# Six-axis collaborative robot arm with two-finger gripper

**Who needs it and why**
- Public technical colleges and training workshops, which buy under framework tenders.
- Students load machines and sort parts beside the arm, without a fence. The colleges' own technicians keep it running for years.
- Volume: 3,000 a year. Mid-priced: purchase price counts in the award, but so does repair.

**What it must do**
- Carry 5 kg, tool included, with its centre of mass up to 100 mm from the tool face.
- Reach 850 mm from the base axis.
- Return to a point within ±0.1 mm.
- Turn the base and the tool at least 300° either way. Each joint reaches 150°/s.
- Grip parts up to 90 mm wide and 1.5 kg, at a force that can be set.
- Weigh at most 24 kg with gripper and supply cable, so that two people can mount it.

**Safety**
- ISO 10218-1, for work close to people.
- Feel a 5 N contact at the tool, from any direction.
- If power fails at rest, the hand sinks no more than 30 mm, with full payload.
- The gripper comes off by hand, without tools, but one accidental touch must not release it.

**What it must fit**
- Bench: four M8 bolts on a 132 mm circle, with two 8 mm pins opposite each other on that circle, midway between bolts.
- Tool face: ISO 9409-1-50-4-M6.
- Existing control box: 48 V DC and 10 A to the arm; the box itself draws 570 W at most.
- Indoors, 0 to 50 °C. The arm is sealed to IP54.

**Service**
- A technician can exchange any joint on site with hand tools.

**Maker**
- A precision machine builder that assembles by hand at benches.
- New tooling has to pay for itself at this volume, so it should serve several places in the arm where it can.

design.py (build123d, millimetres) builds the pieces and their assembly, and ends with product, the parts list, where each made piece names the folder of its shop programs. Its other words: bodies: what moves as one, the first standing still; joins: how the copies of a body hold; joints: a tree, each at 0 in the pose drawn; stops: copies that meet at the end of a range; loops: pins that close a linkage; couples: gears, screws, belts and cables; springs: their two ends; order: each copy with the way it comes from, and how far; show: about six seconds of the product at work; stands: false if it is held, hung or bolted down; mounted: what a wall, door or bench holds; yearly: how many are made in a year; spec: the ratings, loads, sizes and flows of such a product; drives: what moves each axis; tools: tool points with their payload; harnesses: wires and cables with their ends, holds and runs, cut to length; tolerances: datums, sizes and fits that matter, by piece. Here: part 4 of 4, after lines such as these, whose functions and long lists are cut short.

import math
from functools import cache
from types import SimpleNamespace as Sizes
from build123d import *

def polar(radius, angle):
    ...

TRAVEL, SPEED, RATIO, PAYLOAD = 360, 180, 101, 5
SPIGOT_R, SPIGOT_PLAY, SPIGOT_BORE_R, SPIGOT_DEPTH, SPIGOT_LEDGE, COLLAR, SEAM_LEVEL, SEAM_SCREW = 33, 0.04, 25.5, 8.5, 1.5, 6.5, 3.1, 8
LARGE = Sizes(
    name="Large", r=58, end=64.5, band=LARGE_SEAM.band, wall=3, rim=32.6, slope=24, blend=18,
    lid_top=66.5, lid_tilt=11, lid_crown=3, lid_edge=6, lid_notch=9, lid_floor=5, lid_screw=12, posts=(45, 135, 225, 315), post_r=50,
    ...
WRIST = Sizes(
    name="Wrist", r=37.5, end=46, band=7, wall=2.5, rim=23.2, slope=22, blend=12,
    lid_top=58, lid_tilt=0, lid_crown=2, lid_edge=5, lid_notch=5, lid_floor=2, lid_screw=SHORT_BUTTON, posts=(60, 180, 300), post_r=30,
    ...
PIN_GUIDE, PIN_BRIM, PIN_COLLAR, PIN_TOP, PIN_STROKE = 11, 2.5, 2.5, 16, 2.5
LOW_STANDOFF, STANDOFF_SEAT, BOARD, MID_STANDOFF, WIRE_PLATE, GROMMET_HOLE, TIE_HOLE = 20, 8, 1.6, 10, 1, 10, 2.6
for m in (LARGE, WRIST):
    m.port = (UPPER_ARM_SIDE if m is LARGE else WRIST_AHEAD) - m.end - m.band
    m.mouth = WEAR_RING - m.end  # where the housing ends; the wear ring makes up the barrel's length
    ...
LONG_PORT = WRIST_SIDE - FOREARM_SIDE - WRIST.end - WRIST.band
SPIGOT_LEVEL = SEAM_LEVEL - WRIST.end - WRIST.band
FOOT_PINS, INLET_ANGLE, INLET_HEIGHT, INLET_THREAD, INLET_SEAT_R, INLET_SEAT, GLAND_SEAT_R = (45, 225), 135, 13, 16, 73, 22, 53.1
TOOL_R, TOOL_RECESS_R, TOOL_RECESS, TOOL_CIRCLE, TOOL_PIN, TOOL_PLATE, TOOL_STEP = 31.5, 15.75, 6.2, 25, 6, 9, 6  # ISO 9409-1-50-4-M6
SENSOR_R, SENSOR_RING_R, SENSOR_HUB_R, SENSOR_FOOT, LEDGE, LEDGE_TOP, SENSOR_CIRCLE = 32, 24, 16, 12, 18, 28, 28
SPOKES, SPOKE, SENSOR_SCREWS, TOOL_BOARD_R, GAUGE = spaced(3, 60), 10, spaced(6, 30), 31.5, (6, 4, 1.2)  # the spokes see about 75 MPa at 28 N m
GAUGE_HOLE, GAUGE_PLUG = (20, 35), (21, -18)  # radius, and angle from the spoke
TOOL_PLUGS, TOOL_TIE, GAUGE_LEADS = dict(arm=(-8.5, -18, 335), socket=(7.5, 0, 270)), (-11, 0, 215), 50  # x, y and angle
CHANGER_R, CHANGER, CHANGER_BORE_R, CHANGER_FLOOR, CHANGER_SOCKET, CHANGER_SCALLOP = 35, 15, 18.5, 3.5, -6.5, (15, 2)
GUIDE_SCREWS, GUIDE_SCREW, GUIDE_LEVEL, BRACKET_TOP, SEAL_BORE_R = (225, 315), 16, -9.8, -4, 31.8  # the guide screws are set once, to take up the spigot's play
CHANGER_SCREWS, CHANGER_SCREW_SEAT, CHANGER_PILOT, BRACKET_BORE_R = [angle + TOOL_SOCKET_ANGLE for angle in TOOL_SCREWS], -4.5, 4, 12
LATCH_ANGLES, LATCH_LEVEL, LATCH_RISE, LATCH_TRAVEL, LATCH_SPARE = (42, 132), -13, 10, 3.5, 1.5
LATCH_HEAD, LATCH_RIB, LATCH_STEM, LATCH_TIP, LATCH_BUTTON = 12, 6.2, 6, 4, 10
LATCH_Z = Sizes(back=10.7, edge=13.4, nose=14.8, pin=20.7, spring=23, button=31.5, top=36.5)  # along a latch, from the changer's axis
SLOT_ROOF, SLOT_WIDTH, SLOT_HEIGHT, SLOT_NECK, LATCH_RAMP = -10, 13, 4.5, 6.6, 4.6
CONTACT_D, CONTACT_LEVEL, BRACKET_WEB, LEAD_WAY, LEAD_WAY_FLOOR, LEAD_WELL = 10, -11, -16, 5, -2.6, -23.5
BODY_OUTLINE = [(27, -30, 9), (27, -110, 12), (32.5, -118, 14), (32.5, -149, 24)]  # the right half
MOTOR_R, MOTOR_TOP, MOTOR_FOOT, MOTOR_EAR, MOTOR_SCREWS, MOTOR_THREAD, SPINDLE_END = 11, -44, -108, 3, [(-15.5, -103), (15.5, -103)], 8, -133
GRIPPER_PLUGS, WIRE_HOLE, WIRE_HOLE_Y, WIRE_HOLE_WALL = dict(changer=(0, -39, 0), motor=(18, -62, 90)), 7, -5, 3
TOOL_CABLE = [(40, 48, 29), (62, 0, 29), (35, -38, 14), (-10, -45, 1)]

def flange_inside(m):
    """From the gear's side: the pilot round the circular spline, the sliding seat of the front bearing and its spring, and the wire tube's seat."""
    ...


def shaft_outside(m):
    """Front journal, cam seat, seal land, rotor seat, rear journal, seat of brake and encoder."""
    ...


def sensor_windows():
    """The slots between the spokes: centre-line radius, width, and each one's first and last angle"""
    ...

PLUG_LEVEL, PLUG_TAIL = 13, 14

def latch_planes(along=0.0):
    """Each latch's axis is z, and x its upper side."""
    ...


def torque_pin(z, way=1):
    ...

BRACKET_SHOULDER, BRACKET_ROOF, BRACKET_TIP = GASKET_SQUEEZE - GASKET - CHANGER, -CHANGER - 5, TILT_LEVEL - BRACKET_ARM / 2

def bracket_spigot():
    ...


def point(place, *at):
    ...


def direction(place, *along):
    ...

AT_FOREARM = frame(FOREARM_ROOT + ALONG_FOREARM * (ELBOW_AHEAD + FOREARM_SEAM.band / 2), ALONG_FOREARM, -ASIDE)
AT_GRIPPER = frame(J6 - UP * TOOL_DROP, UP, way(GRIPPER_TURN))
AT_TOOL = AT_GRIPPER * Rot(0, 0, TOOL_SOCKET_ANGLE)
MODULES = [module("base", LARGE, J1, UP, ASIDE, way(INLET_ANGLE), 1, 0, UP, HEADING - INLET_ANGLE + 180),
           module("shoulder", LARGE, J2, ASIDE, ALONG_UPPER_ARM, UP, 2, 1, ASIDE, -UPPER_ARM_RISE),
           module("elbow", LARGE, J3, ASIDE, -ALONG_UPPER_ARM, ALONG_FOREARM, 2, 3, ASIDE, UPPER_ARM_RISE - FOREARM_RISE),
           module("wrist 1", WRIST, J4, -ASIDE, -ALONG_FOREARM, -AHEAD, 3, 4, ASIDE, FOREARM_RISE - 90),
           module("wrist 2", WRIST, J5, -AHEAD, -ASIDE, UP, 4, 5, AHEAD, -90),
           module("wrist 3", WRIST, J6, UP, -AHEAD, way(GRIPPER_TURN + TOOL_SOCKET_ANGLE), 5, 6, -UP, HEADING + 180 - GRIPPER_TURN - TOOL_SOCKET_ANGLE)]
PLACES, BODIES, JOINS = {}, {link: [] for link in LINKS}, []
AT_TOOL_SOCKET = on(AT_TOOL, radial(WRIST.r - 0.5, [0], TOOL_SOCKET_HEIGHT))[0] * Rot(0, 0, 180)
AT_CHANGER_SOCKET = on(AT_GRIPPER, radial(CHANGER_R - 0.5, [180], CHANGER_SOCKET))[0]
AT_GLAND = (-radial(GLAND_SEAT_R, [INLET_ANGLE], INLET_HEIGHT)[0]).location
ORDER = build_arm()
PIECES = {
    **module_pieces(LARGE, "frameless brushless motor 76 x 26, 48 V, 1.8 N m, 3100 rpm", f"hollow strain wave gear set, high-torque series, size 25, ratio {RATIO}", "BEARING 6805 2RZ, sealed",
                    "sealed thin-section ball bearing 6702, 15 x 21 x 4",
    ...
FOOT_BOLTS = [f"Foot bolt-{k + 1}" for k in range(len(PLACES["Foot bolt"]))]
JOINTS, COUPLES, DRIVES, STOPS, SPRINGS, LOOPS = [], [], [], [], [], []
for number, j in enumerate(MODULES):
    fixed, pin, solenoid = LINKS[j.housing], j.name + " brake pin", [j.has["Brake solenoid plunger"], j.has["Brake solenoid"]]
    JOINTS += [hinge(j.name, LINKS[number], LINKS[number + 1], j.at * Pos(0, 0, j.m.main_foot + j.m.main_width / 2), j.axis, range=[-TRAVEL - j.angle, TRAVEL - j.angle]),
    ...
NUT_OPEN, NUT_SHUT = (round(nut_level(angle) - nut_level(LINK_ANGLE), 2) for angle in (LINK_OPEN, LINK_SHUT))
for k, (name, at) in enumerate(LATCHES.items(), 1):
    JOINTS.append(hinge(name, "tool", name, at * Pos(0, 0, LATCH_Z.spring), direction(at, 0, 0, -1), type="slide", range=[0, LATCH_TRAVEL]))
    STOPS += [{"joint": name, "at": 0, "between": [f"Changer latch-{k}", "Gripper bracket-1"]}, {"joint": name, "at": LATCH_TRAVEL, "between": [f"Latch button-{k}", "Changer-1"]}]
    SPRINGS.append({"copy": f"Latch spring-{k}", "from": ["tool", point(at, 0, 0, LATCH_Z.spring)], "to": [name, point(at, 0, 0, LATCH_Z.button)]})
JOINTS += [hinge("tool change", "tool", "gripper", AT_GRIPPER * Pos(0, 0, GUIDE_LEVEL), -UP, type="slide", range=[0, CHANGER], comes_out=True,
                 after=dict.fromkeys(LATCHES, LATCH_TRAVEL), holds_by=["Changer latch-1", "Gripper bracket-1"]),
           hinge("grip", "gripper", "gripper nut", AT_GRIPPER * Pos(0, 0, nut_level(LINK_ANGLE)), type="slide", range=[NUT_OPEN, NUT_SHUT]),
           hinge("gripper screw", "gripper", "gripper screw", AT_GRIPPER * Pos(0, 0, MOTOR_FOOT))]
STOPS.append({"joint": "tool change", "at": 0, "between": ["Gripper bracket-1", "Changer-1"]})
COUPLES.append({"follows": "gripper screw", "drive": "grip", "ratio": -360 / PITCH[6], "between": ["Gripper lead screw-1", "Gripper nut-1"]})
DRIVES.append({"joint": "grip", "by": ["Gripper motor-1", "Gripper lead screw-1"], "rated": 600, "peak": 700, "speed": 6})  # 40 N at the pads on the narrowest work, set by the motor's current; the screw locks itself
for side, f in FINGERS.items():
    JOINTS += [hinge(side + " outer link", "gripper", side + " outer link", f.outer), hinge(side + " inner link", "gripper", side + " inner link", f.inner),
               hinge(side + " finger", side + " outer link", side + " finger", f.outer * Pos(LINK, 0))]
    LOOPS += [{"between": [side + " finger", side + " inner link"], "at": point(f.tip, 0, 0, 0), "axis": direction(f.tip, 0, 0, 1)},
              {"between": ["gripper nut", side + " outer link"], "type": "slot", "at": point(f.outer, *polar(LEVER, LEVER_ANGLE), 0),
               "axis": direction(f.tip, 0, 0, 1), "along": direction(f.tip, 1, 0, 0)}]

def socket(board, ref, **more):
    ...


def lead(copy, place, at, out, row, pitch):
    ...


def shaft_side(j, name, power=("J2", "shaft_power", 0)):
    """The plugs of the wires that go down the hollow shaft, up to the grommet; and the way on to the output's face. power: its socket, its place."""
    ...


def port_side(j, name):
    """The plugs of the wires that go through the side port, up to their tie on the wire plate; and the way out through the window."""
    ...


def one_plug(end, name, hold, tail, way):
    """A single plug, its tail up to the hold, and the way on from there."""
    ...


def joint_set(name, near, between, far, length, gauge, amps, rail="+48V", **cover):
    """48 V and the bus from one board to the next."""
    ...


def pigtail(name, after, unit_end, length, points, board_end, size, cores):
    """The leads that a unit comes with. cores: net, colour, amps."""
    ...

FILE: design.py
def motor_leads(j):
    m, large = j.m, j.m is LARGE
    side, riser = j.at * Rot(0, 0, m.lead_angle), m.r - 7.5
    points = [(riser, 0, m.board - 10)] if large else [(riser, 0, m.board), (riser - 6, 0, m.plate + 5)]
    return pigtail(j.name + " motor leads", f"@{j.name} plate", lead(j.has["stator"], side, (m.stator_r - 2, 0, m.stack_top + m.end_turns - 1.4), (1, 0, 0), (0, -1 if large else 1, 0), 2.4 if large else 1.5),
                   m.motor_leads, [point(side, *at) for at in points], socket(j.has["drive board"], "J5"),
                   "AWG16 PTFE flex" if large else "AWG24 silicone", [("PHASE_" + phase, colour, 9.8 if large else 1.5) for phase, colour in zip("UVW", ("yellow", "green", "blue"))])


def gauge_nets(k):
    return ["EXCITE", *(f"GAUGE{bridge}_{side}" for bridge in (2 * k, 2 * k + 1) for side in "PN"), "GND"]


def gauge_leads(k):
    spoke = AT_TOOL * Rot(0, 0, SPOKES[k])
    return pigtail(f"gauge {k + 1} leads", "Tool board-1", lead(f"Strain gauge-{k + 1}", spoke, (sensor_windows()[0], GAUGE[1] / 2, LEDGE + 0.8), (0, 1, 0), (1, 0, 0), 0.75), GAUGE_LEADS,
                   [point(spoke, *polar(*GAUGE_HOLE), LEDGE_TOP), point(spoke, *polar(GAUGE_HOLE[0], 8), LEDGE_TOP + 14)], socket("Tool board-1", f"J{k + 3}", keyed="each lead reaches only its own socket"),
                   "AWG30 PTFE", list(zip(gauge_nets(k), ("red", "green", "white", "yellow", "blue", "black"), (0.01, 0, 0, 0, 0, 0.01))))


def tool_plug(plug, socket_copy, place):
    return {"on": socket_copy, "drawn": plug, "by": "M8 8", "at": point(place, 0, -PLUG_TAIL, PLUG_LEVEL), "out": direction(place, 0, 0, 1), "exit": direction(place, 0, -1, 0)}


def wiring():
    base, shoulder, elbow, wrist_1, wrist_2, wrist_3 = MODULES
    inlet = lead("Base socket-1", PLACES["Base socket"][0], (0, 0, -10), (0, 0, -1), (0, 1, 0), 2.5)
    tool_cores = [("TOOL_B", "white", 0.05), ("TOOL_A", "brown", 0.05), ("DI1", "green", 0), ("DI0", "yellow", 0), ("+24V", "grey", 0.6), ("DO1", "pink", 0.1), ("DO0", "blue", 0.1), ("GND", "red", 0.6)]
    used, board_top = [(pin, *tool_cores[pin - 1]) for pin in (5, 8, 2, 1)], LEDGE_TOP + BOARD
    foot = one_plug(inlet, "in", {"by": "Base gland-1", "at": point(AT_GLAND, 0, 0, 21.5), "along": direction(AT_GLAND, 0, 0, 1)}, [33], [[*polar(6, INLET_ANGLE), 22]])
    tie = AT_TOOL * Pos(*TOOL_TIE[:2], board_top + 1.3) * Rot(0, 0, TOOL_TIE[2])
    tool = one_plug(socket("Tool board-1", "J1", after="Tool board screw-3"), "out", {"tie": "Tool board-1", "at": point(tie, 0, 0, 0), "along": direction(tie, 1, 0, 0), "after": "Tool board screw-3"},
                    [30, point(AT_TOOL, -11.5, -14, board_top + 14)], [])
    cups = lead("Contact pins-1", AT_GRIPPER, (-CONTACT_D / 2, 0, LEAD_WAY_FLOOR / 2), (-1, 0, 0), (0, 1, 0), 1) | {"by": "solder"}
    return [
        joint_set("base wire set", foot, [], shaft_side(base, "out"), 229, 16, 10),
        joint_set("shoulder wire set", port_side(base, "in"), [], shaft_side(shoulder, "out"), 197, 16, 10),
        joint_set("upper arm wire set", port_side(shoulder, "in"), [], port_side(elbow, "out"), 435, 16, 8, cover="braid"),
        joint_set("forearm wire set", shaft_side(elbow, "in", ("J6", "fused_power", 7)), [point(AT_FOREARM, 0, 0, 0)], port_side(wrist_1, "out"), 569, 22, 2.7, "+48V_OUT>+48V"),
        joint_set("wrist 1 wire set", shaft_side(wrist_1, "in"), [], port_side(wrist_2, "out"), 184, 22, 1.8),
        joint_set("wrist 2 wire set", shaft_side(wrist_2, "in"), [], port_side(wrist_3, "out"), 156, 24, 1.2),
        joint_set("wrist 3 wire set", shaft_side(wrist_3, "in"), [], tool, 119, 24, 0.5, "+48V>+48V_IN"),
        *map(motor_leads, MODULES), *map(gauge_leads, range(len(SPOKES))),
        pigtail("tool socket leads", "Tool board-1", lead("Tool socket-1", AT_TOOL_SOCKET, (0, 0, -5), (0, 0, -1), (0, 1, 0), 0.75), 45,
                [point(AT_TOOL, 17, 0, LEDGE_TOP + 1), point(AT_TOOL, 12, 0, LEDGE_TOP + 14)], socket("Tool board-1", "J2", fitted_in_place=True), "AWG30 PTFE", tool_cores),
        {"name": "tool cable", "ends": {"flange": tool_plug("Flange plug-1", "Tool socket-1", AT_TOOL_SOCKET), "changer": tool_plug("Changer plug-1", "Tool socket-2", AT_CHANGER_SOCKET)},
         "runs": [["flange", 265, *(point(AT_GRIPPER, *at) for at in TOOL_CABLE), "changer"]],
         "cables": [{"kind": "4x0.14 black robot cable", "d": 3.9, "from": "flange", "to": "changer", "cores": [[net, str(pin), str(pin), colour, amps] for pin, net, colour, amps in used]}]},
        pigtail("changer leads", "Tool socket-2", lead("Tool socket-2", AT_CHANGER_SOCKET, (0, 0, -5), (0, 0, -1), (0, 1, 0), 0.85), 26,
                [point(AT_GRIPPER, -CHANGER_BORE_R, 0, LEAD_WAY_FLOOR / 2)], cups, "AWG28 PTFE", [core[1:] for core in used]),
        pigtail("gripper leads", "Tilt screw-2", lead("Contact pads-1", AT_GRIPPER, (0, 0, BRACKET_ROOF), (0, 0, -1), (1, 0, 0), 0.85), 24,
                [point(AT_GRIPPER, 0, WIRE_HOLE_Y, BODY_OUTLINE[0][1])], socket("Gripper board-1", "J1", fitted_in_place=True), "AWG28 PTFE", [core[1:] for core in used]),
        pigtail("gripper motor leads", "Gripper motor screw-2", lead("Gripper motor-1", AT_GRIPPER, (6, -5, MOTOR_TOP), (0, 0, 1), (0, 1, 0), 1), 38,
                [point(AT_GRIPPER, MOTOR_R + 3, -6, MOTOR_TOP)], socket("Gripper board-1", "J2"), "AWG28 PTFE",
                [("MOTOR_A", "red", 0.8), ("MOTOR_B", "black", 0.8), ("+3V3", "orange", 0.01), ("GND", "brown", 0.01), ("COUNT_A", "yellow", 0), ("COUNT_B", "white", 0)])]


HARNESSES = wiring()

SHOW = [{"move": {"shoulder": 3, "elbow": 14, "wrist 1": -17, "grip": NUT_OPEN}, "seconds": 1},
        {"move": {"grip": NUT_SHUT / 4}, "seconds": 1},
        {"move": {"shoulder": 5, "elbow": -25, "wrist 1": 20}, "seconds": 1},
        {"move": {"base": 75, "shoulder": 40, "elbow": -35, "wrist 1": -5, "wrist 2": 70, "wrist 3": 120}, "seconds": 1.6},
        {"move": {"shoulder": 50, "elbow": -22, "wrist 1": -28, "wrist 2": 0, "wrist 3": 180}, "seconds": 1},
        {"move": {"grip": NUT_OPEN}, "seconds": 1},
        {"move": {name: 0 for name in [j.name for j in MODULES] + ["grip"]}, "seconds": 1.6}]


# The faces that set the front bearing's spring are held to 0.03 each: 0.15 in all, where the spring allows 0.37.
def fit(size, *at, **more):
    return {"at": list(at), "size": size, **more}


def placed(*at, within=0.03):
    return {"at": list(at), "place": within}


def drawing(datums, *features):
    return {"general": "ISO 2768-mK", "datums": [list(at) for at in datums], "features": list(features)}


def housing_tolerances(m, port):
    gear = (m.gear_r, 0, m.main_foot + 4)
    return drawing([(m.gear_circle, 0, m.seat), gear], fit("H7", *gear), fit("H7", m.bearing_r + 0.01, 0, m.rear_top - 1, position=0.03, ra=0.8),
                   fit("H7", m.stator_r, 0, m.stack_top - 2, position=0.05), fit("H7", *polar(m.pin_r, m.pin_angle), m.deck - PIN_GUIDE / 2),
                   *[fit("H7", port + COLLAR / 2, 0, SPIGOT_R)] * (m is WRIST), placed(m.bearing_r - 1, 0, m.rear_top),
                   *(placed(*polar(m.post_r + 2.5, angle), m.deck, within=0.05) for angle in (m.posts if m is LARGE else m.posts[:1])))  # a wrist's three seats are one face


def flange_tolerances(m):
    _, (pilot, _), _, _, (seat, floor), *_ = flange_inside(m)
    return drawing([(m.bearing_r + 1.5, 0, m.face), (pilot, 0, m.face + 1)], fit("H7", pilot, 0, m.face + 1), fit("H6", seat, 0, m.face - 2, position=0.03, ra=0.8),
                   *[fit("h7", SPIGOT_R - SPIGOT_PLAY, 0, SPIGOT_LEVEL)] * (m is WRIST), placed(seat - 1, 0, floor))


def shaft_tolerances(m):
    journal = shaft_outside(m)[1][0]
    rear = (0, journal, m.rear_foot + 2)
    return drawing([(0, journal + 0.4, m.rear_foot), rear], fit("js5", *rear), fit("js5", 0, journal, m.face - 2), placed(0, journal + 0.4, m.face),
                   placed(0, m.tube_bearing[2] + 0.45, m.shaft_top, within=0.05), *(placed(side * m.clutch_flats / 2, 0, m.star, within=0.02) for side in (1, -1)))


def changer_tolerances():
    bore = (0, -CHANGER_BORE_R, GUIDE_LEVEL)
    return drawing([(0, CHANGER_R - 2, -CHANGER), bore], fit("H7", *bore), fit("H7", *torque_pin(2 - CHANGER)[0].origin, position=0.04),
                   *(fit("H7", *guide.origin, d=LATCH_STEM, position=0.1) for guide in latch_planes(LATCH_Z.pin)))


def bracket_tolerances():
    spigot = (0, -bracket_spigot()[1][0], GUIDE_LEVEL)
    return drawing([(0, TOOL_CIRCLE, -CHANGER), spigot], fit("h7", *spigot), fit("H7", *torque_pin(-2 - CHANGER)[0].origin, position=0.04),
                   *(placed(*polar(BRACKET_BORE_R + 2, angle + 20), SLOT_ROOF, within=0.05) for angle in LATCH_ANGLES))


TOLERANCES = {"Long wrist housing": housing_tolerances(WRIST, LONG_PORT), "Changer": changer_tolerances(), "Gripper bracket": bracket_tolerances()}
for m in (LARGE, WRIST):
    TOLERANCES |= {f"{m.name} housing": housing_tolerances(m, m.port), f"{m.name} output flange": flange_tolerances(m), f"{m.name} motor shaft": shaft_tolerances(m)}

product = {
    "name": "Six-axis collaborative robot arm with two-finger gripper",
    "yearly": 3000,
    "pieces": PIECES,
    "bodies": BODIES,
    "joins": JOINS,
    "joints": JOINTS,
    "stops": STOPS,
    "loops": LOOPS,
    "couples": COUPLES,
    "springs": SPRINGS,
    "drives": DRIVES,
    "tools": [{"on": "Tool flange-1", "at": point(AT_TOOL, 0, 0, 0), "payload_kg": PAYLOAD}],
    "harnesses": HARNESSES,
    "tolerances": TOLERANCES,
    "order": ORDER,
    "show": SHOW,
    "stands": False,
    "mounted": ["Foot-1", *FOOT_BOLTS],
    # Mass: 20.6 kg for the arm with its 6 m cable, and 0.8 kg for the gripper. Power: the most that the control box draws. Cable and box are left out
    # The arm is sealed for IP54 as far as the tool face; the gripper is open at its links
    "spec": {"grams": 21400, "volts": 48, "watts": 570, "ip": 54, "celsius": [0, 50], "mates": [["Foot-1", "PCD 132"], ["Tool flange-1", "PCD 50"]]},
}
